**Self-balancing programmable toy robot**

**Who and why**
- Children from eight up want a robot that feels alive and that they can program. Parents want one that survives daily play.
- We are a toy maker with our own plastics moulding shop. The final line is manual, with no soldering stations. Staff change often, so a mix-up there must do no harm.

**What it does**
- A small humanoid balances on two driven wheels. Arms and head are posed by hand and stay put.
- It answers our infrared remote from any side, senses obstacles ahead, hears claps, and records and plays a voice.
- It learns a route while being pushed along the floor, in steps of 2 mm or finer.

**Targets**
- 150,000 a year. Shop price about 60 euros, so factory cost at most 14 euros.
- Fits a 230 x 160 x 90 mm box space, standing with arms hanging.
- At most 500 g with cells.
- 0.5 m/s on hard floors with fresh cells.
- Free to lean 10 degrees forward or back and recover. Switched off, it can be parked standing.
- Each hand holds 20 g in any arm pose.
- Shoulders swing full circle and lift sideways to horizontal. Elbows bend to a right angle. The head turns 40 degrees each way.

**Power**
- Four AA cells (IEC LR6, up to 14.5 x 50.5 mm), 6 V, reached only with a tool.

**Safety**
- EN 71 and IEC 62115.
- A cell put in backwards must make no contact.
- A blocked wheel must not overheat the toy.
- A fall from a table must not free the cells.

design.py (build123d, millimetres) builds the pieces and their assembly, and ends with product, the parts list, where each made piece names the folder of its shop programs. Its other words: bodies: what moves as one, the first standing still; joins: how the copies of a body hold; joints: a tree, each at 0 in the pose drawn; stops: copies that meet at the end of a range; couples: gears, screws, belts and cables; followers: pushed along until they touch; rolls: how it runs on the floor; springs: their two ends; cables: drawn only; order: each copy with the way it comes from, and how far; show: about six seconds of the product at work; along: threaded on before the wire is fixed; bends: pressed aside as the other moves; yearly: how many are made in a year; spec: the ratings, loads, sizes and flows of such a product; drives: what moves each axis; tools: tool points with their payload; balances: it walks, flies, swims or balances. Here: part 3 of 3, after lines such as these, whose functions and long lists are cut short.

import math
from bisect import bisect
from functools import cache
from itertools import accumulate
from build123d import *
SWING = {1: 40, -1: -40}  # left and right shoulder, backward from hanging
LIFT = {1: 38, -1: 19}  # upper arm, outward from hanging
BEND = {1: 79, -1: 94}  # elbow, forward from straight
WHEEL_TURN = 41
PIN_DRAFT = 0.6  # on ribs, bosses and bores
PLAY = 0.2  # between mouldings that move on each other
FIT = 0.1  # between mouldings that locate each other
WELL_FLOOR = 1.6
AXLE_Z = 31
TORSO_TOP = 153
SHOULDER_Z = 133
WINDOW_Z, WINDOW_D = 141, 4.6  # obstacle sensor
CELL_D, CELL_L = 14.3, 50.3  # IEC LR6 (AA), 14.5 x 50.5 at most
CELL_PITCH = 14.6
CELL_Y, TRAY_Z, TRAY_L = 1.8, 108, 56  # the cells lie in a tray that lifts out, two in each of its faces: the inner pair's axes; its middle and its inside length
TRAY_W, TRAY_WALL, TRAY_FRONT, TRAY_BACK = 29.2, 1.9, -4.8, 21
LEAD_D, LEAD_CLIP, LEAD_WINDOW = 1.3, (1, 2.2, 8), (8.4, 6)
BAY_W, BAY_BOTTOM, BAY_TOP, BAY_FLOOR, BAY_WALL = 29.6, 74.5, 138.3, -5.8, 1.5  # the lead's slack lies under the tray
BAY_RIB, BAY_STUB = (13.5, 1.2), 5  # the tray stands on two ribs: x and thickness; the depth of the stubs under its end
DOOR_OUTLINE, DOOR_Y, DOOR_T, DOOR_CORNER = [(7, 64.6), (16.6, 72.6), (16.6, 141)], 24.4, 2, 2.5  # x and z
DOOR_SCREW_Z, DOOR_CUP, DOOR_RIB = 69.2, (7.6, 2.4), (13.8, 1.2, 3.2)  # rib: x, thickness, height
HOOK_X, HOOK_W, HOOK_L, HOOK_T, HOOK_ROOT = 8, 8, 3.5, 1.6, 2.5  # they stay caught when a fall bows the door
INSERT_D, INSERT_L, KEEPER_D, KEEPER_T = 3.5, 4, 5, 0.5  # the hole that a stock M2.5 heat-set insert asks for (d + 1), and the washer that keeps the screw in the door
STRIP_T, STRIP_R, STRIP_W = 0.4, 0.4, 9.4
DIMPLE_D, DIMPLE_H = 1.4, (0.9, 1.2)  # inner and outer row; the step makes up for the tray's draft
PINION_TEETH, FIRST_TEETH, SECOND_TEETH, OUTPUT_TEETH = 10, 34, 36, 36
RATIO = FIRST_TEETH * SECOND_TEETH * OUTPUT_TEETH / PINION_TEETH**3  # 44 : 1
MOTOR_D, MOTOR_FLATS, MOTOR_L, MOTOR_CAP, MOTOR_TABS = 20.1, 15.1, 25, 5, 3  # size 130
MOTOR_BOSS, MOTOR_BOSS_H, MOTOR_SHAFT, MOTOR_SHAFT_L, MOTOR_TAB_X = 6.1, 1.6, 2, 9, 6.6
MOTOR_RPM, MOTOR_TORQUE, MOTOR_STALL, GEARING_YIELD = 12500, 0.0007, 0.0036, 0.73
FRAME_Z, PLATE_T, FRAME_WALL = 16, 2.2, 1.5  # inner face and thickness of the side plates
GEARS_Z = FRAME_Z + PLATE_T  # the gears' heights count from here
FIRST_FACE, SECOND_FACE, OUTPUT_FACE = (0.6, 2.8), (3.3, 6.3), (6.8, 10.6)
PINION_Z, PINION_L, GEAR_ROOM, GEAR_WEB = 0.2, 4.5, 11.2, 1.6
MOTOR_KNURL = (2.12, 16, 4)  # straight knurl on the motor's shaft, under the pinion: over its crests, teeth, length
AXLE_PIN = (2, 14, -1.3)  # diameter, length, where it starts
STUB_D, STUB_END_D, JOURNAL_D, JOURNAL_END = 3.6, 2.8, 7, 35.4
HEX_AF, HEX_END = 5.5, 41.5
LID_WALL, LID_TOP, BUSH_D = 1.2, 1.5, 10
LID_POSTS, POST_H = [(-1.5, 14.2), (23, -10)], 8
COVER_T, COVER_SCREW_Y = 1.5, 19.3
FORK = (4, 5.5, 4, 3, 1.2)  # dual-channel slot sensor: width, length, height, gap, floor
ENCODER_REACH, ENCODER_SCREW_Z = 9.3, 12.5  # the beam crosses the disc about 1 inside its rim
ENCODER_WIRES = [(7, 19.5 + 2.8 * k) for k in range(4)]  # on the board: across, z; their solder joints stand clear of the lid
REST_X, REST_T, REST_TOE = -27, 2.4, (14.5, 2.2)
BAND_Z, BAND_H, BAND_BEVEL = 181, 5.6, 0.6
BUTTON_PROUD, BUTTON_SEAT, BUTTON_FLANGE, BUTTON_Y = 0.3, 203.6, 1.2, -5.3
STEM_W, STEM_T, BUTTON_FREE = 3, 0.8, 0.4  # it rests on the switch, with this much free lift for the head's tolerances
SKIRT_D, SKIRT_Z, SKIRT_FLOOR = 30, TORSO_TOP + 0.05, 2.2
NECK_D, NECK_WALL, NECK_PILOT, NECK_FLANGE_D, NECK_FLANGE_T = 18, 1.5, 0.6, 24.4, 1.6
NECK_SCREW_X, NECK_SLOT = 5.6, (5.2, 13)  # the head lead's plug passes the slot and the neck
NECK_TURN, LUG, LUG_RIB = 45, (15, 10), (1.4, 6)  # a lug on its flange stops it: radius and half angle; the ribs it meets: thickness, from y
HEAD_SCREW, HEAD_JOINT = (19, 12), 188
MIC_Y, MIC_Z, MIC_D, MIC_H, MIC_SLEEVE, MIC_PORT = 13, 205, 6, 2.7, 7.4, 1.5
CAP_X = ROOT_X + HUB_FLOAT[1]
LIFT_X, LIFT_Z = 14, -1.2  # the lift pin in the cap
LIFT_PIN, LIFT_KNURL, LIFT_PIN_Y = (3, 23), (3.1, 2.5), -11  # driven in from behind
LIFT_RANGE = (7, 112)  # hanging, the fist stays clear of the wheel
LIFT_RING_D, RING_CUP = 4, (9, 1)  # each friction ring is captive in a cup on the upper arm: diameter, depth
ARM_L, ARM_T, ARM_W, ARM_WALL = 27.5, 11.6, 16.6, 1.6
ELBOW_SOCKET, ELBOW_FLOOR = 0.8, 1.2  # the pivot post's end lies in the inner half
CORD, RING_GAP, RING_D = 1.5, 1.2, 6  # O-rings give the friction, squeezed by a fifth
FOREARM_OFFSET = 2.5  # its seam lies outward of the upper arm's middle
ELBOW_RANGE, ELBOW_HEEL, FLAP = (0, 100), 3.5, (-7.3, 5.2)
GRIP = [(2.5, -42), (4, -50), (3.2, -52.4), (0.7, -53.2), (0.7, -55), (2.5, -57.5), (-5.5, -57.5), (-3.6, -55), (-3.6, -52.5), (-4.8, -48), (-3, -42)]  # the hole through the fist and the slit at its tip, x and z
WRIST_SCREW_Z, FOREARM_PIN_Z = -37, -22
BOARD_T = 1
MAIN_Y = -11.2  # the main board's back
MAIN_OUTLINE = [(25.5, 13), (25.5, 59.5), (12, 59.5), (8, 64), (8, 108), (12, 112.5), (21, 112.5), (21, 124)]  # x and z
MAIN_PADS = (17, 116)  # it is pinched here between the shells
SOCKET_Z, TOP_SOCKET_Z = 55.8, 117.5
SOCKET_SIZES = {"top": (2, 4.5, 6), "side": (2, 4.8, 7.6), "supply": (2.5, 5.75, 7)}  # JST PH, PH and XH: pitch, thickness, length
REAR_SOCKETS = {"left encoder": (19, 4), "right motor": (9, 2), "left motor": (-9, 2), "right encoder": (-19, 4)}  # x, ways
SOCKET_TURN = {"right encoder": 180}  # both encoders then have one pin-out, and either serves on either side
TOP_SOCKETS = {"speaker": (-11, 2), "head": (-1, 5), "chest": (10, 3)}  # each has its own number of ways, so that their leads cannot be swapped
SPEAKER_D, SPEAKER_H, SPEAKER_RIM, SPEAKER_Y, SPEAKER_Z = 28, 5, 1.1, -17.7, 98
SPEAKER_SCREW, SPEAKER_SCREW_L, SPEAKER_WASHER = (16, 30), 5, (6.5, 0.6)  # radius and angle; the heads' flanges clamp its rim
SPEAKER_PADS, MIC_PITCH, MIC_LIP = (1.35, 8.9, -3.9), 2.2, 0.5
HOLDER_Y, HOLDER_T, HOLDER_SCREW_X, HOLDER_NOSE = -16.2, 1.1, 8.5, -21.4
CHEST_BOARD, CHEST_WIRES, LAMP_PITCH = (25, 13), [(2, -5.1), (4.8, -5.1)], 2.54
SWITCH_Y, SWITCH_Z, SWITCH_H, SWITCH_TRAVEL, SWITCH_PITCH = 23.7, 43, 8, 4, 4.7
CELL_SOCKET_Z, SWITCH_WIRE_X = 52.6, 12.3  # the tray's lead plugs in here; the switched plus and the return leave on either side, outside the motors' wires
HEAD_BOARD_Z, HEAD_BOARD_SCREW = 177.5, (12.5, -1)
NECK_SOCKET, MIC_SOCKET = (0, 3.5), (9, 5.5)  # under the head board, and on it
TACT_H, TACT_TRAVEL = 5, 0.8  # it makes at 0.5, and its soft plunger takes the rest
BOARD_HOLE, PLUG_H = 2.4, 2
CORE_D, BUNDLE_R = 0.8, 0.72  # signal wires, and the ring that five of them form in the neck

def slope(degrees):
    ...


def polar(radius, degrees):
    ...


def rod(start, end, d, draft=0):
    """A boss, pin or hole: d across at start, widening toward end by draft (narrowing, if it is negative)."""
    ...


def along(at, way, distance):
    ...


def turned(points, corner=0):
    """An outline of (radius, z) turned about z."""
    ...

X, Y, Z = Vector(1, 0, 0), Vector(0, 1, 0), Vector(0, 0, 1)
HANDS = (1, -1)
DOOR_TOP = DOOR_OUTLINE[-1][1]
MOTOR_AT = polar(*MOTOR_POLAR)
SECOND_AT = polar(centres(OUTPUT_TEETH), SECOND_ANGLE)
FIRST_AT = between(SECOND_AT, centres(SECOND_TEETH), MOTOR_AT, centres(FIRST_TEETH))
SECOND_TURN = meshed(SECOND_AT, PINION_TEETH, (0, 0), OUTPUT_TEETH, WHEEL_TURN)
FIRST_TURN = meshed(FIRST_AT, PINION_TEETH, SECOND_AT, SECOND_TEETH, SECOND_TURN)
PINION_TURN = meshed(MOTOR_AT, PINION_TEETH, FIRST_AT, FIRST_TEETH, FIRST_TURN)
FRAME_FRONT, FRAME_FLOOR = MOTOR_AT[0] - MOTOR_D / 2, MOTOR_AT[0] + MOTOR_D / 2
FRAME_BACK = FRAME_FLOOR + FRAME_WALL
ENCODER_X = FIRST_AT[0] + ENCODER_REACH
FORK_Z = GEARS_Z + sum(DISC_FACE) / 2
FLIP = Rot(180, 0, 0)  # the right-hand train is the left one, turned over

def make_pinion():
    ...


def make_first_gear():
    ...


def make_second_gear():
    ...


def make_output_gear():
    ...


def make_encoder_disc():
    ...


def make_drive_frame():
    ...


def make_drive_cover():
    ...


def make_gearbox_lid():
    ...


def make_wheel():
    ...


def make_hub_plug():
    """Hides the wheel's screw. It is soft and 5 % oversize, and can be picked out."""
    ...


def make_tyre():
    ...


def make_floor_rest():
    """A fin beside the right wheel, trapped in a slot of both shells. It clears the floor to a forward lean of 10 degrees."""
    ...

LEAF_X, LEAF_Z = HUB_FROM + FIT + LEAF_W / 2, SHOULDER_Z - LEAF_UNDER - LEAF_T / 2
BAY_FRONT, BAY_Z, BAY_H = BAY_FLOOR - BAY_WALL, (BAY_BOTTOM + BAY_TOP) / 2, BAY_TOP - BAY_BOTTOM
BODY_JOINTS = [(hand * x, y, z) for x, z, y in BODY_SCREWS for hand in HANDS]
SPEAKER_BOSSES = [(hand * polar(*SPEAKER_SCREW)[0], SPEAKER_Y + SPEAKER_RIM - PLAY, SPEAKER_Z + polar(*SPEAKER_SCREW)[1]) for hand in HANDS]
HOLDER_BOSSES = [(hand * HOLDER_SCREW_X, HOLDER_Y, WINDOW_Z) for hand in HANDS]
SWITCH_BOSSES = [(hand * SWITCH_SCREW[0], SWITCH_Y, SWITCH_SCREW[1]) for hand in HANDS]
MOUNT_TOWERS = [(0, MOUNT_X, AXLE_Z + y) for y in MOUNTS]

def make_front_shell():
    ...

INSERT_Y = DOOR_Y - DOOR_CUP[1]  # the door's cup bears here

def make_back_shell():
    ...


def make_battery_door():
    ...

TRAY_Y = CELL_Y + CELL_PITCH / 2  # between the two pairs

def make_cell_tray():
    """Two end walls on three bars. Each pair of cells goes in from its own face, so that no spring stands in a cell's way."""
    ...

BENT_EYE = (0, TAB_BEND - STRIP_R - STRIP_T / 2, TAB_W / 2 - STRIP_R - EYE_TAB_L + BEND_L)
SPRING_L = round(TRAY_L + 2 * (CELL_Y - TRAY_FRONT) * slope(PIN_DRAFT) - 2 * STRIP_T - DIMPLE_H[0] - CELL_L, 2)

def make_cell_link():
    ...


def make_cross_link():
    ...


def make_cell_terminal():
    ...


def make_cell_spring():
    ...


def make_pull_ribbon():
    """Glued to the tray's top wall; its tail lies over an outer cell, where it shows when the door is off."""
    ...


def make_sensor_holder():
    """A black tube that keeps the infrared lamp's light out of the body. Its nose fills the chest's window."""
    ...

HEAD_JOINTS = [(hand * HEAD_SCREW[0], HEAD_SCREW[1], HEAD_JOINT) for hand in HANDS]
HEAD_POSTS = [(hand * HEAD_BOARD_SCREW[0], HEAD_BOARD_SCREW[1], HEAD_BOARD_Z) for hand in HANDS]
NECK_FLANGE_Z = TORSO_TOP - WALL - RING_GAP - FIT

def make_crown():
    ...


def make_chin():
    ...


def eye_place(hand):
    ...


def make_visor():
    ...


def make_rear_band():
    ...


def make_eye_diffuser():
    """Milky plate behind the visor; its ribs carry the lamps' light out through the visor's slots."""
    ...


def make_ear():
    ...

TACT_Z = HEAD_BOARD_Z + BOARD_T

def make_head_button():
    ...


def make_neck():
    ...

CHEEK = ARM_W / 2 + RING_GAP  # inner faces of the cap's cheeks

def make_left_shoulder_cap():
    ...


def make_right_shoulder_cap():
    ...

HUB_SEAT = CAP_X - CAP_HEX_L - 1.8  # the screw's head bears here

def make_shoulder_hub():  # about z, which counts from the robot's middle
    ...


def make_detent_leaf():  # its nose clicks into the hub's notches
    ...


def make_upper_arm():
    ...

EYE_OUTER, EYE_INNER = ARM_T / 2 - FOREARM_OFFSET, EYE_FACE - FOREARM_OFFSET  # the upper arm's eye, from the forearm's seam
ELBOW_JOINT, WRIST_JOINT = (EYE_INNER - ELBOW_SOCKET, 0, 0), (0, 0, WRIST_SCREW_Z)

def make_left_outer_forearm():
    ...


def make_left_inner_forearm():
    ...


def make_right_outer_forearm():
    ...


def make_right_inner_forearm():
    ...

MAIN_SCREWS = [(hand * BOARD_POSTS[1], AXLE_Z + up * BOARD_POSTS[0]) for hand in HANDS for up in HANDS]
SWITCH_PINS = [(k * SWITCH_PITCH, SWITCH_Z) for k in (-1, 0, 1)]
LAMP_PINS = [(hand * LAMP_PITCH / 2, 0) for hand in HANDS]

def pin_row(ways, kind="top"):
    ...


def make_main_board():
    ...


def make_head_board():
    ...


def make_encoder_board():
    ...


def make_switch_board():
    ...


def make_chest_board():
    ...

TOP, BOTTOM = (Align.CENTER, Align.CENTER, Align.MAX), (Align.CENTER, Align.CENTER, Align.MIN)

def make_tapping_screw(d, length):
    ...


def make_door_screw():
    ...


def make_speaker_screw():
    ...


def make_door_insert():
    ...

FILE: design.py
def make_screw_keeper():
    with BuildPart() as washer:
        Cylinder(KEEPER_D / 2, KEEPER_T, align=BOTTOM)
        Hole(1.25)  # its lips grip the thread; drawn at the thread's size
    return washer.part


def make_dowel(d, length):
    with BuildPart() as dowel:
        Cylinder(d / 2, length, align=BOTTOM)
        chamfer(dowel.edges().filter_by(GeomType.CIRCLE), d / 10)
    return dowel.part


def make_lift_pin():
    with BuildPart() as pin:
        add(make_dowel(*LIFT_PIN))
        add(rod((0, 0, LIFT_PIN[1] - LIFT_KNURL[1]), (0, 0, LIFT_PIN[1] - 0.3), LIFT_KNURL[0]))  # the knurl, 3.2 over its crests, is drawn at its mean diameter
    return pin.part


def make_o_ring(bore):
    with BuildPart() as ring:
        Torus((bore + CORD) / 2, CORD / 2)
    return ring.part


def make_cell():
    r, top = CELL_D / 2, CELL_L - 1.2
    return turned([(0, 0), (r - 0.4, 0), (r, 0.5), (r, top - 0.5), (r - 0.4, top), (2.55, top), (2.55, CELL_L), (0, CELL_L)])


def make_motor():
    with BuildPart() as motor:
        for less, top, length in ((0, 0, MOTOR_L - MOTOR_CAP), (1, MOTOR_CAP - MOTOR_L, MOTOR_CAP)):  # can and end cap
            with BuildSketch(Plane.XY.offset(top)):
                Circle((MOTOR_D - less) / 2)
                Rectangle(MOTOR_D + 1, MOTOR_FLATS - less, mode=Mode.INTERSECT)
            extrude(amount=-length)
        fillet(motor.faces().sort_by(Axis.Z)[-1].edges(), 0.9)
        Cylinder(MOTOR_BOSS / 2, MOTOR_BOSS_H, align=BOTTOM)
        Cylinder(MOTOR_SHAFT / 2 + 0.02, 2 * MOTOR_BOSS_H + 2, mode=Mode.SUBTRACT)
        with Locations((0, 0, -MOTOR_L)):
            Cylinder(MOTOR_BOSS / 2, MOTOR_TABS / 2, align=TOP)  # rear bearing
            with GridLocations(2 * MOTOR_TAB_X, 0, 2, 1):
                Box(0.4, 2, MOTOR_TABS, align=TOP)  # terminals
    return motor.part


def make_motor_shaft():
    (crests, teeth, length), tooth = MOTOR_KNURL, 0.15
    with BuildPart() as shaft:
        add(rod((0, 0, -MOTOR_BOSS_H - 0.9), (0, 0, MOTOR_SHAFT_L), MOTOR_SHAFT))
        chamfer(shaft.edges().group_by(Axis.Z)[-1], 0.2)
        with BuildSketch(Plane.XY.offset(PLATE_T + PINION_Z + PINION_L / 2)):  # the knurl's crests, without the grooves between them
            with PolarLocations(crests / 2 - tooth, teeth):
                RegularPolygon(tooth, 4)
        extrude(amount=length / 2, both=True)
    return shaft.part


def make_slot_sensor():
    wide, long, high, gap, floor = FORK
    with BuildPart() as sensor:
        Box(wide, long, high, align=BOTTOM)
        with Locations((0, 0, floor)):
            Box(wide, gap, high, align=BOTTOM, mode=Mode.SUBTRACT)
    return sensor.part


def make_speaker():
    r = SPEAKER_D / 2
    with BuildPart() as speaker:
        add(turned([(0, -1.2), (4.8, -1.9), (r - 4.8, -0.4), (r - 2, -0.4), (r - 2, 0), (r, 0), (r, -SPEAKER_RIM), (r - 2.3, -SPEAKER_RIM), (r - 2.6, -3.1), (6.75, -3.1), (6.75, -SPEAKER_H), (0, -SPEAKER_H)]))
        with Locations((0, SPEAKER_PADS[1], -3.1)):
            Box(5.1, 3.6, 0.6, align=TOP)  # terminal strip
        add([rod((hand * SPEAKER_PADS[0], SPEAKER_PADS[1], -3.7), (hand * SPEAKER_PADS[0], SPEAKER_PADS[1], SPEAKER_PADS[2]), 2.1) for hand in HANDS])
    return speaker.part


def make_microphone():
    with BuildPart() as capsule:
        Cylinder(MIC_D / 2, MIC_H, align=BOTTOM)
        fillet(capsule.edges().filter_by(GeomType.CIRCLE), 0.2)
        add(rod((0, 0, MIC_H), (0, 0, MIC_H + 0.2), 4.4))  # dust cloth
        with GridLocations(MIC_PITCH, 0, 2, 1):
            Cylinder(0.65, 0.2, align=TOP)  # solder pads
    return capsule.part


def make_microphone_sleeve():
    bore, top = MIC_D / 2 - 0.1, MIC_H + MIC_LIP
    return turned([(bore, 0), (MIC_SLEEVE / 2, 0), (MIC_SLEEVE / 2, top), (2.3, top), (2.3, MIC_H), (bore, MIC_H)])


def make_infrared_lamp():
    with BuildPart() as lamp:
        Cylinder(1.9, 1, align=BOTTOM)
        Cylinder(1.5, 5.16, align=BOTTOM)
        fillet(lamp.edges().group_by(Axis.Z)[-1], 1.45)
        with Locations(*LAMP_PINS):
            Box(0.5, 0.5, 4, align=TOP)
    return lamp.part


def make_power_switch():
    with BuildPart() as body:
        Box(12.3, 6.5, SWITCH_H, align=BOTTOM)
        with Locations((0, 0, SWITCH_H)):
            Box(12.7, 6.9, SWITCH_H - 0.8, align=TOP)  # steel frame
            Box(2 * SWITCH_TRAVEL + PLAY, 3 + PLAY, 1, align=TOP, mode=Mode.SUBTRACT)
        with Locations(*[(x, 0, 0) for x, _ in SWITCH_PINS]):
            Box(1.2, 0.4, 3.2, align=TOP)
    return body.part


def make_power_lever():
    with BuildPart() as lever:
        with Locations((-SWITCH_TRAVEL / 2, 0, SWITCH_H - 0.95)):
            Box(4, 3, 4.95, align=BOTTOM)
    return lever.part


def make_record_switch():
    with BuildPart() as body:
        Box(6, 6, 3.5, align=BOTTOM)
        with Locations((0, 0, 3.5)):
            Cylinder(1.85, 0.8 + TACT_TRAVEL, align=TOP, mode=Mode.SUBTRACT)
        with GridLocations(7.5, 4.5, 2, 2):
            Box(1.5, 0.7, 0.3, align=BOTTOM)  # terminals
    return body.part


def make_record_plunger():
    with BuildPart() as plunger:
        add(rod((0, 0, 2.7), (0, 0, TACT_H), 3.5))
        chamfer(plunger.edges().group_by(Axis.Z)[-1], 0.15)
    return plunger.part


MOUTH = {"top": Pos(0, -0.55, 6), "side": Pos(0, 6.25, 2.4) * Rot(-90, 0, 0), "supply": Pos(0, -0.55, 7)}  # of a socket, from the middle of its pins


def socket_width(ways, kind):
    return SOCKET_SIZES[kind][0] * (ways + 1) - 0.1


def plug_nose(ways, kind, less=0):
    with BuildPart() as nose:
        Box(socket_width(ways, kind) - 1 - less, 3.5 - less, 4.5, align=TOP)
        with Locations((0, -2.25, 0)):
            Box(1 - less, 1, 4.5, align=(Align.CENTER, Align.MIN, Align.MAX))  # key
    return nose.part


def make_socket(ways, kind):
    with BuildPart() as socket:
        with Locations(MOUTH[kind]):
            Box(socket_width(ways, kind), *SOCKET_SIZES[kind][1:], align=TOP)
        add(MOUTH[kind] * plug_nose(ways, kind, 0.02), mode=Mode.SUBTRACT)
        with Locations(*[(x, 0, 0) for x in pin_row(ways, kind)]):
            Box(0.5, 0.5, 3.4, align=TOP)
    return socket.part


def make_plug(ways, kind="top"):
    with BuildPart() as plug:
        Box(socket_width(ways, kind) - 0.1, 4.5, PLUG_H, align=BOTTOM)
        add(plug_nose(ways, kind))
    return plug.part


# ================================================================ places; of a pair, the left one comes first
def facing(at, way):
    """The place of a screw or ring whose z points that way."""
    return Location(Plane(at, z_dir=way))


def spot(frame, at=(0, 0, 0)):
    return [round(v, 3) for v in (frame * Pos(at)).position]


def heading(frame, way):
    return [round(v, 6) for v in (frame * Pos(way)).position - frame.position]


def on_wall(x, y, end):
    """A contact's place on the tray's drafted top (1) or bottom (-1) wall."""
    z = TRAY_Z + end * (TRAY_L / 2 + (y - TRAY_FRONT) * slope(PIN_DRAFT))
    return Pos(x, y, z) * Rot(end * PIN_DRAFT, 90 + end * 90, 0)


AXLE = Pos(0, 0, AXLE_Z) * Location(Plane.YZ)
TRAINS = [AXLE, AXLE * FLIP]
WHEELS = [train * Rot(0, 0, WHEEL_TURN) for train in TRAINS]
MOTORS = [train * Pos(*MOTOR_AT, FRAME_Z) for train in TRAINS]
ENCODERS = [train * Location(Plane((ENCODER_X + BOARD_T, FIRST_AT[1], 0), x_dir=-Y, z_dir=-X)) for train in TRAINS]
MAIN = Pos(0, MAIN_Y, 0) * Location(Plane.XZ)
SOCKETS = {name: MAIN * Pos(x, SOCKET_Z, 0) * FLIP * Rot(0, 0, SOCKET_TURN.get(name, 0)) for name, (x, _) in REAR_SOCKETS.items()}
SOCKETS |= {name: MAIN * Pos(x, TOP_SOCKET_Z, BOARD_T) for name, (x, _) in TOP_SOCKETS.items()}
SWITCH = Location(Plane((0, SWITCH_Y - BOARD_T, 0), x_dir=-X, z_dir=Y))
SOCKETS |= {"supply": MAIN * Pos(0, SOCKET_Z, 0) * FLIP, "cells": SWITCH * Pos(0, CELL_SOCKET_Z, 0) * Rot(0, 180, 0),
            "neck": Pos(*NECK_SOCKET, HEAD_BOARD_Z) * FLIP, "microphone": Pos(*MIC_SOCKET, TACT_Z)}
SUPPLY, TWO_WAY, FOUR_WAY = ("supply", "cells"), ("left motor", "right motor", "microphone"), ("left encoder", "right encoder")
PLUGS = {name: place * MOUTH["side" if name in TOP_SOCKETS else "supply" if name in SUPPLY else "top"] for name, place in SOCKETS.items()}
SPEAKER = Pos(0, SPEAKER_Y, SPEAKER_Z) * Location(Plane.XZ)
HOLDER = Pos(0, HOLDER_Y, WINDOW_Z) * Location(Plane.XZ)
CHEST = HOLDER * Pos(0, 0, -HOLDER_T - BOARD_T)
MIC = Pos(0, MIC_Y, MIC_Z - MIC_LIP - MIC_H)
TERMINALS = [on_wall(hand * CELL_PITCH / 2, CELL_Y, -1) for hand in HANDS]  # plus, minus

CELL_SEATS = [(hand * CELL_PITCH / 2, CELL_Y + row * CELL_PITCH, hand * (2 * row - 1), DIMPLE_H[row]) for row in (0, 1) for hand in HANDS]  # x, y, the wall at its plus, dimple
CELLS = [Pos(spot(on_wall(x, y, end), (0, 0, STRIP_T + dimple))) * Rot(90 - end * 90, 0, 0) * Pos(0, 0, -CELL_L) for x, y, end, dimple in CELL_SEATS]
OUTWARD = {hand: Location(Plane.YZ) * Rot(0, 90 - hand * 90, 0) for hand in HANDS}  # z toward that side, y up
SHOULDERS = {hand: Pos(0, 0, SHOULDER_Z) * Rot(SWING[hand], 0, 0) for hand in HANDS}
CAPS = {hand: SHOULDERS[hand] * Pos(hand * CAP_X, 0, 0) for hand in HANDS}
ARMS = {hand: CAPS[hand] * Pos(hand * LIFT_X, 0, LIFT_Z) * Rot(0, -hand * LIFT[hand], 0) for hand in HANDS}
FOREARMS = {hand: ARMS[hand] * Pos(hand * FOREARM_OFFSET, 0, -ARM_L) * Rot(-BEND[hand], 0, 0) for hand in HANDS}

if __name__ == "__main__":
    screw, long_screw, shell_screw = (make_tapping_screw(*size) for size in ((2.2, 6.5), (2.2, 9.5), (2.6, 8)))
    motor, motor_shaft, pinion, lid = make_motor(), make_motor_shaft(), make_pinion(), make_gearbox_lid()
    first_gear, second_gear, output_gear, disc = make_first_gear(), make_second_gear(), make_output_gear(), make_encoder_disc()
    gear_pin, lift_pin, lift_ring, ring, speaker_screw = make_dowel(*AXLE_PIN[:2]), make_lift_pin(), make_o_ring(LIFT_RING_D), make_o_ring(RING_D), make_speaker_screw()
    encoder_board, slot_sensor, wheel, tyre, hub_plug = make_encoder_board(), make_slot_sensor(), make_wheel(), make_tyre(), make_hub_plug()
    two_way, four_way, two_way_plug, four_way_plug = make_socket(2, "top"), make_socket(4, "top"), make_plug(2), make_plug(4)
    five_way_plug = make_plug(5)
    cell, cell_link, cell_terminal, cell_spring = make_cell(), make_cell_link(), make_cell_terminal(), make_cell_spring()
    ear, diffuser, hub, leaf, upper_arm = make_ear(), make_eye_diffuser(), make_shoulder_hub(), make_detent_leaf(), make_upper_arm()
    assembly = Compound(children=[
        Pos() * make_back_shell(),  # Back shell-1
        Pos() * make_front_shell(),  # Front shell-1
        *[facing(along(at, Y, WELL_FLOOR), Y) * shell_screw for at in BODY_JOINTS],  # Shell screw
        Pos(REST_X, 0, 0) * make_floor_rest(),  # Floor rest-1
        *[Pos(hand * LEAF_X, 0, LEAF_Z) * leaf for hand in HANDS],  # Detent leaf
        Pos() * make_battery_door(),  # Battery door-1
        facing((0, DOOR_Y - 0.5, DOOR_SCREW_Z), Y) * make_door_screw(),  # Door screw-1
        facing((0, INSERT_Y, DOOR_SCREW_Z), Y) * make_door_insert(),  # Door insert-1
        facing((0, INSERT_Y + FIT, DOOR_SCREW_Z), Y) * make_screw_keeper(),  # Screw keeper-1
        Pos() * make_cell_tray(),  # Cell tray-1
        *[on_wall(hand * CELL_PITCH / 2, CELL_Y, 1) * cell_link for hand in HANDS],  # Cell link
        on_wall(0, CELL_Y, -1) * make_cross_link(),  # Cross link-1
        *[place * cell_terminal for place in TERMINALS],  # Cell terminal
        *[on_wall(x, y, -end) * Pos(0, 0, STRIP_T) * cell_spring for x, y, end, _ in CELL_SEATS],  # Cell spring
        Pos(CELL_PITCH / 2, 0, TRAY_Z) * make_pull_ribbon(),  # Pull ribbon-1
        *[place * cell for place in CELLS],  # Cell
        SWITCH * make_switch_board(),  # Switch board-1
        SWITCH * Pos(0, SWITCH_Z, BOARD_T) * make_power_switch(),  # Power switch-1
        SWITCH * Pos(0, SWITCH_Z, BOARD_T) * make_power_lever(),  # Power lever-1
        *[facing(along(at, -Y, BOARD_T), -Y) * screw for at in SWITCH_BOSSES],  # Switch board screw
        SPEAKER * make_speaker(),  # Speaker-1
        *[facing(along(at, Y, PLAY), Y) * speaker_screw for at in SPEAKER_BOSSES],  # Speaker screw
        HOLDER * make_sensor_holder(),  # Sensor holder-1
        CHEST * make_chest_board(),  # Chest board-1
        CHEST * Pos(0, 0, BOARD_T) * make_infrared_lamp(),  # Infrared LED-1
        *[facing(along(at, Y, HOLDER_T + BOARD_T), Y) * screw for at in HOLDER_BOSSES],  # Chest board screw
        AXLE * make_drive_frame(),  # Drive frame-1
        AXLE * make_drive_cover(),  # Drive cover-1
        *[train * facing((FRAME_FRONT - COVER_T, COVER_SCREW_Y, 0), -X) * screw for train in TRAINS],  # Cover screw
        *[facing(along(at, Y, WELL_FLOOR), Y) * screw for at in MOUNT_TOWERS],  # Frame screw
        *[place * motor for place in MOTORS],  # Motor
        *[place * motor_shaft for place in MOTORS],  # Motor shaft
        *[train * Pos(*MOTOR_AT, GEARS_Z + PINION_Z) * Rot(0, 0, PINION_TURN) * pinion for train in TRAINS],  # Pinion
        *[train * Pos(*at, GEARS_Z + AXLE_PIN[2]) * gear_pin for at in (FIRST_AT, SECOND_AT) for train in TRAINS],  # Gear pin
        *[train * Pos(*FIRST_AT, GEARS_Z) * Rot(0, 0, FIRST_TURN) * first_gear for train in TRAINS],  # First gear
        *[train * Pos(*FIRST_AT, GEARS_Z) * Rot(0, 0, FIRST_TURN) * disc for train in TRAINS],  # Encoder disc
        *[train * Pos(*SECOND_AT, GEARS_Z) * Rot(0, 0, SECOND_TURN) * second_gear for train in TRAINS],  # Second gear
        *[place * Pos(0, 0, GEARS_Z) * output_gear for place in WHEELS],  # Output gear
        *[train * Pos(0, 0, GEARS_Z) * lid for train in TRAINS],  # Gearbox lid
        *[train * Pos(*at, GEARS_Z + POST_H + LID_TOP) * screw for at in LID_POSTS for train in TRAINS],  # Lid screw
        *[place * encoder_board for place in ENCODERS],  # Encoder board
        *[place * Pos(0, FORK_Z, BOARD_T) * slot_sensor for place in ENCODERS],  # Slot sensor
        *[place * Pos(0, ENCODER_SCREW_Z, 0) * FLIP * screw for place in ENCODERS],  # Encoder screw
        MAIN * make_main_board(),  # Main board-1
        *[MAIN * Pos(*at, BOARD_T) * screw for at in MAIN_SCREWS],  # Main board screw
        SOCKETS["supply"] * make_socket(2, "supply"),  # Supply socket-1
        PLUGS["supply"] * make_plug(2, "supply"),  # Supply plug-1
        SOCKETS["cells"] * make_socket(4, "supply"),  # Cell socket-1
        PLUGS["cells"] * make_plug(4, "supply"),  # Cell plug-1
        *[SOCKETS[name] * two_way for name in TWO_WAY],  # Two-way socket
        *[SOCKETS[name] * four_way for name in FOUR_WAY],  # Four-way socket
        SOCKETS["speaker"] * make_socket(2, "side"),  # Two-way side socket-1
        SOCKETS["chest"] * make_socket(3, "side"),  # Three-way side socket-1
        SOCKETS["head"] * make_socket(5, "side"),  # Five-way side socket-1
        SOCKETS["neck"] * make_socket(5, "top"),  # Five-way socket-1
        *[PLUGS[name] * two_way_plug for name in (*TWO_WAY, "speaker")],  # Two-way plug
        PLUGS["chest"] * make_plug(3),  # Three-way plug-1
        *[PLUGS[name] * four_way_plug for name in FOUR_WAY],  # Four-way plug
        *[PLUGS[name] * five_way_plug for name in ("head", "neck")],  # Five-way plug
        *[place * wheel for place in WHEELS],  # Wheel
        *[place * tyre for place in WHEELS],  # Tyre
        *[place * Pos(0, 0, HEX_END + WELL_FLOOR) * long_screw for place in WHEELS],  # Wheel screw
        *[place * hub_plug for place in WHEELS],  # Hub plug
        Pos() * make_chin(),  # Chin-1
        Pos() * make_crown(),  # Crown-1
        *[facing(along(at, -Z, WELL_FLOOR), -Z) * shell_screw for at in HEAD_JOINTS],  # Head screw
        Pos() * make_neck(),  # Neck-1
        Pos(0, 0, NECK_FLANGE_Z + RING_GAP / 2) * make_o_ring(NECK_D),  # Neck ring-1
        *[Pos(hand * NECK_SCREW_X, 0, SKIRT_Z + SKIRT_FLOOR) * screw for hand in HANDS],  # Neck screw
        Pos() * make_visor(),  # Visor-1
        Pos() * make_rear_band(),  # Rear band-1
        *[eye_place(hand) * diffuser for hand in HANDS],  # Eye diffuser
        *[Pos(0, 0, BAND_Z) * OUTWARD[hand] * ear for hand in HANDS],  # Ear
        Pos(0, 0, HEAD_BOARD_Z) * make_head_board(),  # Head board-1
        *[Pos(along(at, Z, BOARD_T)) * screw for at in HEAD_POSTS],  # Head board screw
        Pos(0, BUTTON_Y, TACT_Z) * make_record_switch(),  # Record switch-1
        Pos(0, BUTTON_Y, TACT_Z) * make_record_plunger(),  # Record plunger-1
        Pos() * make_head_button(),  # Head button-1
        MIC * make_microphone(),  # Microphone-1
        MIC * make_microphone_sleeve(),  # Microphone sleeve-1
        *[SHOULDERS[hand] * OUTWARD[hand] * hub for hand in HANDS],  # Shoulder hub
        *[SHOULDERS[hand] * facing(X * hand * HUB_SEAT, X * -hand) * shell_screw for hand in HANDS],  # Hub screw
        CAPS[1] * make_left_shoulder_cap(),  # Left shoulder cap-1
        CAPS[-1] * make_right_shoulder_cap(),  # Right shoulder cap-1
        *[CAPS[hand] * facing((hand * LIFT_X, LIFT_PIN_Y, LIFT_Z), Y) * lift_pin for hand in HANDS],  # Lift pin
        *[ARMS[hand] * Rot(0, 0, 90 - hand * 90) * upper_arm for hand in HANDS],  # Upper arm
        *[ARMS[hand] * facing(Y * side * (CHEEK - RING_GAP / 2), Y) * lift_ring for side in (-1, 1) for hand in HANDS],  # Lift ring
        *[FOREARMS[hand] * facing(X * hand * (EYE_OUTER + RING_GAP / 2), X) * ring for hand in HANDS],  # Elbow ring
        FOREARMS[1] * make_left_outer_forearm(),  # Left outer forearm-1
        FOREARMS[1] * make_left_inner_forearm(),  # Left inner forearm-1
        FOREARMS[-1] * make_right_outer_forearm(),  # Right outer forearm-1
        FOREARMS[-1] * make_right_inner_forearm(),  # Right inner forearm-1
        *[FOREARMS[hand] * facing(X * hand * (ELBOW_JOINT[0] - ELBOW_FLOOR), X * -hand) * long_screw for hand in HANDS],  # Elbow screw
        *[FOREARMS[hand] * facing((-hand * WELL_FLOOR, 0, WRIST_SCREW_Z), X * -hand) * screw for hand in HANDS],  # Wrist screw
    ])


# ================================================================ product
SIDES = [(1, "left", 1), (-1, "right", 2)]  # hand, name, copy
UP, DOWN, FRONT, BACK = [0, 0, 1], [0, 0, -1], [0, -1, 0], [0, 1, 0]
WHITE, GREY = "#f4f4f2 plastic", "#d6d6d4 plastic"


def made(name, material, finish, **more):
    return {name: {"folder": name.lower().replace(" ", "_"), "material": material, "finish": finish, **more}}


def bought(names, what, **more):
    return {name: {"bought": what, **more} for name in names.split(", ")}


def copies(name, count):
    return [f"{name}-{k + 1}" for k in range(count)]


def put(what, way=None, travel=25, **more):
    return {"put": [what] if isinstance(what, str) else what, **({"from": way, "travel": travel} if way else {}), **more}


def group(name, *steps):
    return {"group": name, "steps": list(steps)}


def wire(d, colour, *points):
    """Its points are (place, direction) in the body, or (place, direction, body)."""
    return {"d": d, "finish": f"{colour} plastic", "through": [[(*body, "body")[0], [round(v, 2) for v in at], list(way)] for at, way, *body in points]}


def plug_end(name, x=0):
    """Where a wire enters its plug, x from the middle, and its direction there."""
    return Vector(spot(PLUGS[name], (0, 0, PLUG_H))) + X * x, heading(PLUGS[name], -Z)


def motor_wire(hand, tab, colour):
    """From a tab back through the frame's floor, up behind the frame and forward over it."""
    name = "left motor" if hand > 0 else "right motor"
    start, (end, way) = Vector(spot(MOTORS[hand < 0], (tab * MOTOR_TAB_X + 0.2, 0, -MOTOR_L - MOTOR_TABS + 0.6))), plug_end(name, hand * tab)
    x, y, lean = start.X - hand * (1 - tab) * 0.6, FRAME_BACK + 1, end.X - start.X
    past = [((x, FRAME_FLOOR - 1.2, start.Z), BACK)] if tab > 0 else [((x - hand * 0.4, MOTOR_AT[0] + MOTOR_TAB_X - 2, start.Z), BACK), ((x - hand * 0.4, FRAME_FLOOR - 1.2, start.Z), BACK)]
    rise = [((past[-1][0][0], y, start.Z + y - FRAME_FLOOR + 1.2), UP)] + ([((end.X + lean / 20, y, AXLE_Z + 4), UP)] if hand < 0 else [])
    return wire(1, colour, (start, BACK), *past, *rise, ((end.X, y, end.Z - 5), UP), ((end.X, y - 5, end.Z), FRONT), (end, way))


def encoder_wire(hand, name, k, colour):
    """From the board's back up over the gearbox."""
    start, (end, way) = Vector(spot(ENCODERS[hand < 0], (*ENCODER_WIRES[k], -CORE_D / 2))), plug_end(f"{name} encoder", hand * pin_row(4)[k])
    return wire(CORE_D, colour, (start, UP), ((start.X, start.Y, end.Z - 15), UP), ((end.X + hand * 1.5, start.Y - 15, end.Z), FRONT), (end, way))


def cell_wire(hand, colour):
    """From a terminal through its clip and once round under the tray, which lets the tray come right out; then through the bay's window, where it is tied, to the switch board."""
    tab, (end, way) = Vector(spot(TERMINALS[hand < 0], BENT_EYE)), plug_end("cells", hand * pin_row(4, "supply")[2])
    low, back, side, x = BAY_BOTTOM + 0.8, TRAY_BACK - 0.5 + hand, -hand * (BAY_RIB[0] - 2), -hand * 2
    loop = [((tab.X, TRAY_Y + 5, tab.Z), BACK), ((0, back, low + 0.7 + 0.7 * hand), (-hand, 0, 0)), ((side, TRAY_Y + 3, low), FRONT), ((side, TRAY_FRONT + 8, low), FRONT), (((side + x) / 2, TRAY_FRONT + 3.6, low), (hand, 0, 0))]
    inside = [((x, BAY_FLOOR - 0.3, BAY_BOTTOM + 1.9), FRONT), ((x, MAIN_Y + 1.2, BAY_BOTTOM - 2.1), DOWN), ((x, BAY_FLOOR, BAY_BOTTOM - 6.3), BACK), ((end.X, end.Y - 5, end.Z + 6), DOWN)]
    return wire(LEAD_D, colour, (tab, BACK), *loop, *inside, (end, way))


def supply_wire(hand, colour):
    """From the switch board to the main board, in a loop that lets the drive module be plugged in outside the shell."""
    start, (end, way) = Vector(spot(SWITCH, (-hand * SWITCH_WIRE_X, CELL_SOCKET_Z, 0))), plug_end("supply", hand * pin_row(2, "supply")[1])
    loop = [((start.X, 13.5, 59), UP), ((start.X, 13.5, 66), UP), ((start.X - hand * 3, 9, 70.5), (-hand * 0.7, -1, 0)), ((start.X - hand * 6, 4.5, 66), DOWN), ((end.X, 4, end.Z + 4.5), DOWN)]
    return wire(LEAD_D, colour, (start, FRONT), *loop, (end, way))


def speaker_wire(hand, colour):
    start, (end, way) = Vector(spot(SPEAKER, (hand * SPEAKER_PADS[0], *SPEAKER_PADS[1:]))) + Y * 0.4, plug_end("speaker", hand)
    x = -MAIN_PADS[0] - 3 - hand * 0.5
    return wire(CORE_D, colour, (start, (-1, 0, 0.5 + hand * 0.4)), ((x + 5, start.Y, MAIN_PADS[1] - 5.5 + hand * 0.5), (-1, 0, 0.2)), ((x, start.Y, MAIN_PADS[1]), UP), ((x, end.Y, end.Z), UP),
                (((x + end.X) / 2, end.Y, end.Z + (end.X - x) / 2), (1, 0, 0)), (end, way))


def chest_wire(k, colour):
    """It hangs in a loop beside the main board, so that the front shell can be held off to reach the plugs."""
    start, (end, way) = Vector(spot(CHEST, (*CHEST_WIRES[k], 0))), plug_end("chest", pin_row(3)[2 * k])
    x, z, back, front = MAIN_OUTLINE[-1][0] + 2 + k, end.Z + 5 + k, MAIN_Y + 1.5, end.Y - 1.5
    return wire(CORE_D, colour, (start, BACK), ((start.X + 5, back, z + 2), (1, 0, -0.3)), ((x - 4, back, z), (1, 0, 0)), ((x, back, z - 4), DOWN), ((x, back, z - 16), DOWN), ((x, (back + front) / 2, z - 19), FRONT),
                ((x, front, z - 16), UP), ((x, front, z - 4), UP), ((x - 4, front, z), (-1, 0, 0)), ((end.X + 4, end.Y, z), (-1, 0, 0)), (end, way))


def head_wire(k, colour):
    """Up between the battery box and the chest board, and through the neck, where the bundle twists, to the plug under the head board."""
    (start, _), (end, way), (x, y) = plug_end("head", pin_row(5)[k]), plug_end("neck", pin_row(5)[k]), polar(BUNDLE_R, (162, 234, 90, 306, 18)[k])
    return wire(CORE_D, colour, (start, UP), ((start.X / 2, BAY_FRONT - 1.8, start.Z + 10), UP), ((start.X / 2, BAY_FRONT - 1.4, BAY_TOP + 1), UP), ((x, y - 2, NECK_FLANGE_Z), UP), ((x, y, SKIRT_Z + 5), UP, "head"), (end, way, "head"))


def microphone_wire(k, colour):
    """One slack turn lets it be plugged in with the head open."""
    (end, way), r, z = plug_end("microphone", pin_row(2)[k]), 10 + k, HEAD_JOINT + 5 + k
    turn = [((4 - r, MIC_Y - k, z + 3), (-1, 0, -0.3)), ((-r, MIC_Y + 6, z + 2), BACK), ((0, MIC_Y + 3 + r, z + 1), (1, 0, 0)), ((r, MIC_Y + 2, z), FRONT), (end, way)]
    return wire(CORE_D, colour, (spot(MIC, ((k - 0.5) * MIC_PITCH, 0, -0.2)), DOWN, "head"), *((*point, "head") for point in turn))


def train_steps(hand, n):
    out = [hand, 0, 0]
    return [put([f"Gear pin-{n}", f"Gear pin-{n + 2}"], out), put(f"First gear-{n}", out), put(f"Second gear-{n}", out), put(f"Encoder disc-{n}", out), put(f"Output gear-{n}", out),
            put(f"Gearbox lid-{n}", out, 30), put([f"Lid screw-{n}", f"Lid screw-{n + 2}"], out),
            group(f"encoder {n}", put(f"Encoder board-{n}"), put(f"Slot sensor-{n}", FRONT, 10)), put(f"@encoder {n}", BACK), put(f"Encoder screw-{n}", BACK)]


def arm_steps(hand, name, n):
    inward, side = heading(FOREARMS[hand], X * -hand), name.title()
    return [group(f"{name} upper arm", put(f"Upper arm-{n}"), put(f"Lift ring-{n}", heading(ARMS[hand], -Y), 10), put(f"Lift ring-{n + 2}", heading(ARMS[hand], Y), 10)),
            group(f"{name} limb", put(f"{side} outer forearm-1"), put(f"Elbow ring-{n}", inward), put(f"@{name} upper arm", inward), put(f"{side} inner forearm-1", inward), put([f"Elbow screw-{n}", f"Wrist screw-{n}"], inward)),
            group(f"{name} arm", put(f"{side} shoulder cap-1"), put(f"@{name} limb", heading(CAPS[hand], -Z), 30), put(f"Lift pin-{n}", heading(CAPS[hand], Y), 30),
                  put(f"Shoulder hub-{n}", [-hand, 0, 0]), put(f"Hub screw-{n}", [-hand, 0, 0]))]


def hinge(name, on, frame, axis, at=(0, 0, 0), moves=None, **more):
    return {"name": name, "type": "hinge", "on": on, "moves": moves or name, "at": spot(frame, at), "axis": heading(frame, axis), **more}


REAR_PAIRS = [("Supply socket-1", "Supply plug-1"), *((f"{ways}-way socket-{n}", f"{ways}-way plug-{n}") for ways in ("Two", "Four") for n in (1, 2))]
TOP_PAIRS = [("Five-way side socket-1", "Five-way plug-1"), ("Two-way side socket-1", "Two-way plug-4"), ("Three-way side socket-1", "Three-way plug-1")]
HEAD_PAIRS = [("Five-way socket-1", "Five-way plug-2"), ("Two-way socket-3", "Two-way plug-3")]
SPRUNG_PLATES = ["Cell link-1", "Cell terminal-2", "Cross link-1", "Cell link-2"]  # at the minus of each cell
NYLON = {"material": "PA6", "finish": "#eee8d8 plastic"}

product = {
    "name": "Self-balancing programmable toy robot",
    "yearly": 150000,
    "balances": True,
    "pieces": {
        **{k: v for name in ("Back shell", "Front shell", "Battery door", "Chin", "Crown", "Head button", "Neck", "Left shoulder cap", "Right shoulder cap", "Upper arm",
                             "Left outer forearm", "Left inner forearm", "Right outer forearm", "Right inner forearm") for k, v in made(name, "ABS", WHITE).items()},
        **{k: v for name in ("Ear", "Sensor holder", "Drive cover", "Cell tray") for k, v in made(name, "ABS", "black plastic").items()},
        **{k: v for name in ("Main board", "Head board", "Encoder board", "Switch board", "Chest board") for k, v in made(name, "FR4", "green").items()},
        **{k: v for name in ("Cell link", "Cross link", "Cell terminal") for k, v in made(name, "steel DC01", "nickel", set=True).items()},
        **made("Cell spring", "spring steel", "nickel"),
        **made("Visor", "PC", "#0c0c10 plastic"), **made("Rear band", "PC", "#0c0c10 plastic"),  # dyed black, but clear to infrared
        **made("Eye diffuser", "PC", "#e6ecf4 plastic"),
        **made("Wheel", "ABS", GREY), **made("Hub plug", "TPE", GREY), **made("Tyre", "TPE", "black rubber"),
        **made("Pinion", "acetal (POM)", "white plastic"), **made("Second gear", "acetal (POM)", "white plastic"),
        **made("First gear", **NYLON), **made("Output gear", **NYLON),
        **{k: v for name in ("Drive frame", "Gearbox lid", "Encoder disc", "Floor rest") for k, v in made(name, "acetal (POM)", "black plastic").items()},
        **made("Shoulder hub", "acetal (POM)", WHITE), **made("Detent leaf", "acetal (POM)", "white plastic", flexible=True),
        **bought("Shell screw, Head screw, Hub screw", "TAPPING 2.6x8"),
        **bought("Switch board screw, Chest board screw, Cover screw, Frame screw, Lid screw, Encoder screw, Main board screw, Neck screw, Head board screw, Wrist screw", "TAPPING 2.2x6.5"),
        **bought("Wheel screw, Elbow screw", "TAPPING 2.2x9.5"),
        **bought("Speaker screw", "washer-head tapping screw 2.2 x 5, flange 6.5", material="steel", finish="zinc steel", grams=0.35,
                 threads=[{"male": True, "d": 2.2, "pitch": -0.99, "from": [0, 0, 0], "to": [0, 0, -SPEAKER_SCREW_L]}]),
        **bought("Door screw", "ISO7045 M2.5x6"), **bought("Door insert", "INSERT M2.5x4"), **bought("Screw keeper", "nylon retaining washer for M2.5, 5 x 0.5", grams=0.01, **NYLON),
        **bought("Pull ribbon", "polyester ribbon 8 x 0.2, cut to 55", material="fabric", finish="black fabric", grams=0.06),
        **bought("Gear pin", "ISO2338 2x14"), **bought("Lift pin", "steel hinge pin 3 x 23, knurled at one end", material="steel", finish="zinc steel", grams=1.3),
        **bought("Lift ring", "ORING 4x1.5"), **bought("Elbow ring", "ORING 6x1.5"), **bought("Neck ring", "ORING 18x1.5"),
        **bought("Cell", "CELL AA", grams=23), **bought("Infrared LED", "LED 3", finish="#30242c plastic"),
        **bought("Motor", "small brushed DC motor 130, 6 V, 12500 rpm, knurled shaft", material="steel", finish="zinc steel", grams=16.6),
        **bought("Motor shaft", "small brushed DC motor 130, 6 V, 12500 rpm, knurled shaft", material="steel", finish="steel", grams=0.27),
        **bought("Slot sensor", "two-channel optical slot sensor 5.5 x 4 x 4, gap 3", material="PA6", finish="black plastic", grams=0.1),
        **bought("Speaker", "film-cone toy loudspeaker, 28 mm, 8 ohm, 0.5 W", material="zinc steel", finish="zinc steel", grams=5.5),
        **bought("Microphone", "electret microphone, 6 mm, -42 dB", material="aluminium", finish="aluminium", grams=0.25),
        **bought("Microphone sleeve", "rubber holder for a 6 mm microphone capsule", material="rubber", finish="black rubber", grams=0.07),
        **bought("Power switch", "slide switch SPDT, 12.7 x 6.9, 4 mm travel, lever 4", material="zinc steel", finish="zinc steel", grams=1.54),
        **bought("Power lever", "slide switch SPDT, 12.7 x 6.9, 4 mm travel, lever 4", material="pom", finish="black plastic", grams=0.3),
        **bought("Record switch", "tactile switch 6 x 6 x 5, surface mount, soft plunger, 0.8 mm travel, 3.5 N", material="pa6", finish="black plastic", grams=0.25),
        **bought("Record plunger", "tactile switch 6 x 6 x 5, surface mount, soft plunger, 0.8 mm travel, 3.5 N", material="silicone", finish="grey plastic", grams=0.034),
        **bought("Supply socket", "JST XH header B2B-XH-A, 3 A", grams=0.25, **NYLON), **bought("Supply plug", "JST XH plug XHP-2 with crimp contacts, 3 A", grams=0.2, **NYLON),
        **bought("Cell socket", "JST XH header B4B-XH-A, 3 A", grams=0.4, **NYLON), **bought("Cell plug", "JST XH plug XHP-4 with two crimp contacts, 3 A", grams=0.3, **NYLON),  # too wide for any socket on the main board
        **bought("Five-way socket", "JST PH header B5B-PH-K, 2 A", grams=0.27, **NYLON), **bought("Three-way side socket", "JST PH header S3B-PH-K, 2 A", grams=0.2, **NYLON),
        **bought("Two-way socket", "JST PH header B2B-PH-K, 2 A", grams=0.12, **NYLON), **bought("Four-way socket", "JST PH header B4B-PH-K, 2 A", grams=0.22, **NYLON),
        **bought("Two-way side socket", "JST PH header S2B-PH-K, 2 A", grams=0.15, **NYLON), **bought("Five-way side socket", "JST PH header S5B-PH-K, 2 A", grams=0.3, **NYLON),
        **{k: v for name, ways in (("Two", 2), ("Three", 3), ("Four", 4), ("Five", 5)) for k, v in bought(f"{name}-way plug", f"JST PH plug PHR-{ways} with crimp contacts, 2 A", grams=0.06 * ways, **NYLON).items()},
    },
    "bodies": {
        "body": ["Back shell-1"],
        "head": ["Chin-1", "Crown-1", "Neck-1", "Neck ring-1", "Visor-1", "Rear band-1", "Head board-1", "Record switch-1", "Microphone-1", "Microphone sleeve-1",
                 *(copy for name in ("Head screw", "Neck screw", "Eye diffuser", "Ear", "Head board screw") for copy in copies(name, 2)), *(copy for pair in HEAD_PAIRS for copy in pair)],
        "head button": ["Head button-1"], "record plunger": ["Record plunger-1"], "power lever": ["Power lever-1"],
        **{f"{name} {body}": parts for _, name, n in SIDES for body, parts in {
            "wheel": [f"Wheel-{n}", f"Tyre-{n}", f"Output gear-{n}", f"Wheel screw-{n}", f"Hub plug-{n}"],
            "second gear": [f"Second gear-{n}"],
            "first gear": [f"First gear-{n}", f"Encoder disc-{n}"],
            "rotor": [f"Motor shaft-{n}", f"Pinion-{n}"],
            "shoulder": [f"{name.title()} shoulder cap-1", f"Shoulder hub-{n}", f"Hub screw-{n}", f"Lift pin-{n}"],
            "upper arm": [f"Upper arm-{n}", f"Lift ring-{n}", f"Lift ring-{n + 2}"],
            "forearm": [f"{name.title()} outer forearm-1", f"{name.title()} inner forearm-1", f"Elbow ring-{n}", f"Elbow screw-{n}", f"Wrist screw-{n}"],
        }.items()},
    },
    "joins": [
        ["Door insert-1", "Back shell-1", "press"],  # melted in; it is drawn at its hole's size
        *([f"Cell spring-{k + 1}", plate, "solder"] for k, plate in enumerate(SPRUNG_PLATES)), ["Pull ribbon-1", "Cell tray-1", "glue"],
        ["Microphone sleeve-1", "Crown-1", "press"], ["Microphone-1", "Microphone sleeve-1", "press"],
        ["Power switch-1", "Switch board-1", "solder"], ["Record switch-1", "Head board-1", "solder"], ["Infrared LED-1", "Chest board-1", "solder"],
        *(join for pairs, on in ((REAR_PAIRS + TOP_PAIRS, "Main board-1"), (HEAD_PAIRS, "Head board-1"), ([("Cell socket-1", "Cell plug-1")], "Switch board-1"))
          for socket, plug in pairs for join in ([socket, on, "solder"], [plug, socket, "press"])),  # the plugs latch by their friction lugs
        *(join for _, name, n in SIDES for join in (
            [f"Pinion-{n}", f"Motor shaft-{n}", "press"], [f"Hub plug-{n}", f"Wheel-{n}", "press"], [f"Slot sensor-{n}", f"Encoder board-{n}", "solder"],
            [f"Tyre-{n}", f"Wheel-{n}", "snap"],  # stretched over the rim's bead
            [f"Lift pin-{n}", f"{name.title()} shoulder cap-1", "press"], [f"Eye diffuser-{n}", "Visor-1", "glue"])),
    ],
    "joints": [
        hinge("neck", "body", Pos(), Z, (0, 0, TORSO_TOP), "head", range=[-NECK_TURN, NECK_TURN], holds_by=["Neck ring-1", "Back shell-1"]),
        {"name": "head button", "type": "slide", "on": "head", "moves": "head button", "at": [0, BUTTON_Y, BUTTON_SEAT], "axis": DOWN, "range": [-BUTTON_FREE, TACT_TRAVEL]},
        {"name": "record plunger", "type": "slide", "on": "head", "moves": "record plunger", "at": [0, BUTTON_Y, TACT_Z + TACT_H], "axis": DOWN, "range": [0, TACT_TRAVEL]},
        {"name": "power", "type": "slide", "on": "body", "moves": "power lever", "at": [0, SWITCH_Y + SWITCH_H, SWITCH_Z], "axis": heading(SWITCH, X), "range": [0, SWITCH_TRAVEL]},
        *(joint for (hand, name, n), train in zip(SIDES, TRAINS) for joint in (
            hinge(f"{name} wheel", "body", train, Z * hand, (0, 0, JOURNAL_END)),
            hinge(f"{name} second gear", "body", train, Z * hand, (*SECOND_AT, GEARS_Z + SECOND_FACE[1])),
            hinge(f"{name} first gear", "body", train, Z * hand, (*FIRST_AT, GEARS_Z + FIRST_FACE[1])),
            hinge(f"{name} rotor", "body", train, Z * hand, (*MOTOR_AT, FRAME_Z)),
            hinge(f"{name} shoulder", "body", CAPS[hand], -X, holds_by=[f"Detent leaf-{n}", f"Shoulder hub-{n}"]),
            hinge(f"{name} lift", f"{name} shoulder", ARMS[hand], Y * -hand, moves=f"{name} upper arm", range=[end - LIFT[hand] for end in LIFT_RANGE], holds_by=[f"Lift ring-{n}", f"{name.title()} shoulder cap-1"]),
            hinge(f"{name} elbow", f"{name} upper arm", FOREARMS[hand], -X, moves=f"{name} forearm", range=[end - BEND[hand] for end in ELBOW_RANGE], holds_by=[f"Elbow ring-{n}", f"Upper arm-{n}"]))),
    ],
    "stops": [
        *({"joint": "neck", "at": hand * NECK_TURN, "between": ["Neck-1", "Back shell-1"]} for hand in HANDS),
        {"joint": "head button", "at": -BUTTON_FREE, "between": ["Head button-1", "Crown-1"]}, {"joint": "head button", "at": TACT_TRAVEL, "between": ["Head button-1", "Head board-1"]},
        *({"joint": f"{name} lift", "at": end - LIFT[hand], "between": [f"Upper arm-{n}", f"{name.title()} shoulder cap-1"]} for hand, name, n in SIDES for end in LIFT_RANGE),
        *({"joint": f"{name} elbow", "at": end - BEND[hand], "between": [f"Upper arm-{n}", f"{name.title()} inner forearm-1"]} for hand, name, n in SIDES for end in ELBOW_RANGE),
    ],
    "couples": [couple for _, name, n in SIDES for couple in (
        {"follows": f"{name} second gear", "drive": f"{name} wheel", "ratio": -OUTPUT_TEETH / PINION_TEETH, "between": [f"Second gear-{n}", f"Output gear-{n}"]},
        {"follows": f"{name} first gear", "drive": f"{name} second gear", "ratio": -SECOND_TEETH / PINION_TEETH, "between": [f"First gear-{n}", f"Second gear-{n}"]},
        {"follows": f"{name} rotor", "drive": f"{name} first gear", "ratio": -FIRST_TEETH / PINION_TEETH, "between": [f"Pinion-{n}", f"First gear-{n}"]})],
    "followers": [{"joint": "record plunger", "between": ["Record plunger-1", "Head button-1"], "toward": -1}],
    "springs": [{"copy": f"Cell spring-{k + 1}", **{word: ["body", spot(on_wall(x, y, -end), (0, 0, STRIP_T + z))] for word, z in (("from", 0), ("to", SPRING_L))}} for k, (x, y, end, _) in enumerate(CELL_SEATS)],
    "bends": [[f"Detent leaf-{n}", f"Shoulder hub-{n}"] for _, _, n in SIDES],
    "drives": [{"joint": f"{name} wheel", "by": [f"Motor-{n}", f"Motor shaft-{n}"], "rated": round(MOTOR_TORQUE * RATIO * GEARING_YIELD, 3),
                "peak": round(MOTOR_STALL * RATIO * GEARING_YIELD, 3), "speed": round(MOTOR_RPM * (1 - MOTOR_TORQUE / MOTOR_STALL) * 6 / RATIO)} for _, name, n in SIDES],

    "tools": [{"on": f"{name.title()} outer forearm-1", "at": spot(FOREARMS[hand], (0, 0, GRIP[1][1] + 2)), "payload_kg": 0.02} for hand, name, _ in SIDES],
    "rolls": {"along": FRONT, "wheels": [[f"{name} wheel", f"Tyre-{n}"] for _, name, n in SIDES]},
    # Rails
    #   6 V, 2.2 A at most: four AA cells in series in their tray, by its lead to the inner ways of the switch board's four-way socket; the power switch and a resettable 1.1 A fuse; 24 AWG to the main board's supply socket.
    #   3.3 V, 0.13 A: low-dropout regulator on the main board (0.2 V at that load), for controller, gyro, voice memory, encoders, obstacle lamp and head board.
    # Loads
    #   Motors: 6 V, 0.25 A running and 1 A at stall each, from two MOSFET bridges of 4 A, pulsed by timers 16 and 17;
    #     a resettable fuse in each motor's lead holds 0.35 A and trips at 0.7 A; 26 AWG pairs to the motor sockets.
    #   Encoders: 3.3 V, 15 mA each; two channels to the controller's timers 1 (left) and 3 (right), by four-core leads of one pin-out.
    #   Speaker: 6 V, 0.2 A in peaks, from a pulse-width stage on timer 14; a pair to the speaker socket.
    #   Obstacle lamp: 3.3 V, 20 mA, pulsed by a transistor; a pair to the outer ways of the three-way chest socket, whose middle way is empty.
    #   Head board (eye lamps, two infrared receivers, record switch, microphone): 3.3 V, return, two serial lines and sound, by a five-core lead through the neck, plugged at both ends.
    #   Stop: the power switch breaks the cells' plus; the bridges are off unless the controller drives them, and its program is to turn them off on a fall or a stall. There are no brakes.
    "cables": [
        cell_wire(1, "red"), cell_wire(-1, "black"), supply_wire(1, "red"), supply_wire(-1, "black"),
        *(motor_wire(hand, tab, colour) for hand in HANDS for tab, colour in ((1, "red"), (-1, "black"))),
        *(encoder_wire(hand, name, k, colour) for hand, name, _ in SIDES for k, colour in enumerate(("black", "yellow", "green", "red"))),
        speaker_wire(1, "red"), speaker_wire(-1, "black"), chest_wire(0, "red"), chest_wire(1, "black"),
        *(head_wire(k, colour) for k, colour in enumerate(("red", "yellow", "green", "white", "black"))), microphone_wire(0, "red"), microphone_wire(1, "black"),
    ],
    "order": [
        *(group(f"motor {n}", put([f"Motor-{n}", f"Motor shaft-{n}"]), put(f"Pinion-{n}", [hand, 0, 0])) for hand, _, n in SIDES),
        group("main board", put("Main board-1"), put([socket for socket, _ in REAR_PAIRS], BACK, 10), put([socket for socket, _ in TOP_PAIRS], FRONT, 10)),
        group("drive module", put("Drive frame-1"), put("@motor 1", FRONT, 35), put("@motor 2", FRONT, 35), put("Drive cover-1", FRONT), put(copies("Cover screw", 2), FRONT),
              *train_steps(1, 1), *train_steps(-1, 2),
              put("@main board", FRONT), put(copies("Main board screw", 4), FRONT), put([plug for _, plug in REAR_PAIRS], BACK, 10)),
        group("neck", put("Neck-1"), put("Neck ring-1", UP)),
        group("head board", put("Head board-1"), put(["Record switch-1", "Record plunger-1"], UP), put("Two-way socket-3", UP, 10), put("Five-way socket-1", DOWN, 10), put("Five-way plug-2", DOWN, 10)),
        group("chin", put("Chin-1"), put("@neck", DOWN), put(copies("Neck screw", 2), UP, 45), put("@head board", UP, 35), put(copies("Head board screw", 2), UP), put("Two-way plug-3", UP, 10)),
        group("visor", put("Visor-1"), put(copies("Eye diffuser", 2), BACK)),
        group("microphone", put("Microphone sleeve-1"), put("Microphone-1", DOWN, 10)),
        group("head", put("Crown-1"), put("Head button-1", DOWN, 35), put("@microphone", DOWN, 30), put(copies("Ear", 2), DOWN), put("@visor", DOWN, 30), put("Rear band-1", DOWN),  # the crown lies upside down, so that each piece rests in it
              put("@chin", DOWN, 35), put(copies("Head screw", 2), DOWN, 45)),
        *(step for hand, name, n in SIDES for step in arm_steps(hand, name, n)),
        group("chest board", put("Chest board-1"), put("Infrared LED-1", FRONT, 10)),
        group("front", put("Front shell-1"), put("Speaker-1", BACK), put(copies("Speaker screw", 2), BACK),
              put("Sensor holder-1", BACK), put("@chest board", BACK), put(copies("Chest board screw", 2), BACK)),
        group("switch board", put("Switch board-1"), put(["Power switch-1", "Power lever-1"], BACK, 10), put("Cell socket-1", FRONT, 10)),
        *(group(f"wheel {n}", put(f"Wheel-{n}"), put(f"Tyre-{n}", [hand, 0, 0])) for hand, _, n in SIDES),
        *(group(f"contact {k + 1}", put(plate), put(f"Cell spring-{k + 1}", UP if end > 0 else DOWN, 10)) for k, (plate, (_, _, end, _)) in enumerate(zip(SPRUNG_PLATES, CELL_SEATS))),
        group("cell tray", put("Cell tray-1"), put("Cell terminal-1", BACK, 35), *(put(f"@contact {k}", BACK, 35) for k in (2, 3, 1, 4)),
              *(put(f"Cell-{k + 1}", path=[[0, 0, -end * 0.4], [0, math.copysign(20, y - TRAY_Y), 0]]) for k, (_, y, end, _) in enumerate(CELL_SEATS)),  # each from its own face, pressed against its spring
              put("Pull ribbon-1", [0, 1, 1], 15)),
        put("Back shell-1"), put("Door insert-1", BACK), put("@cell tray", BACK, 35),
        put("@switch board", FRONT, 45), put(copies("Switch board screw", 2), FRONT, 45), put("Cell plug-1", FRONT, 10),
        put("@drive module", FRONT, 45), put(copies("Frame screw", 2), BACK),  # the supply plug, listed with the module, is on the switch board's lead and goes in now
        put("Floor rest-1", FRONT), put("@left arm", FRONT, 30), put("@right arm", FRONT, 30), put(copies("Detent leaf", 2), FRONT, 30),
        put("@head", FRONT, 45), put([plug for _, plug in TOP_PAIRS], UP, 8),
        put("@front", FRONT, 45), put(copies("Shell screw", 8), BACK, 50),
        *(step for hand, _, n in SIDES for step in (put(f"@wheel {n}", [hand, 0, 0], 8), put(f"Wheel screw-{n}", [hand, 0, 0], 18), put(f"Hub plug-{n}", [hand, 0, 0], 6))),
        put("Screw keeper-1", BACK), put("Battery door-1", turn={"at": [0, DOOR_Y + DOOR_T, DOOR_TOP], "axis": [1, 0, 0], "angle": 8}, path=[[0, 0.55, -HOOK_L - 0.4], [0, 15, 0]]), put("Door screw-1", BACK),  # the keeper is pushed on the screw in the door beforehand
    ],
    "show": [
        {"move": {"power": SWITCH_TRAVEL}, "light": True, "seconds": 0.4},
        {"move": {"roll": 120, "neck": 30}, "seconds": 1.4},
        {"move": {"left shoulder": 100, "left elbow": -45, "right shoulder": 60, "right lift": 45}, "seconds": 1.3},
        {"move": {"neck": -30, "left lift": 40, "right elbow": -70}, "seconds": 1.1},
        {"move": {"roll": 0, "neck": 0, "left shoulder": 0, "left lift": 0, "left elbow": 0, "right shoulder": 0, "right lift": 0, "right elbow": 0}, "seconds": 1.8},
    ],
    "spec": {"size": [None, None, 208], "grams": 370, "volts": 6},  # the mass, with cells, is an estimate
}
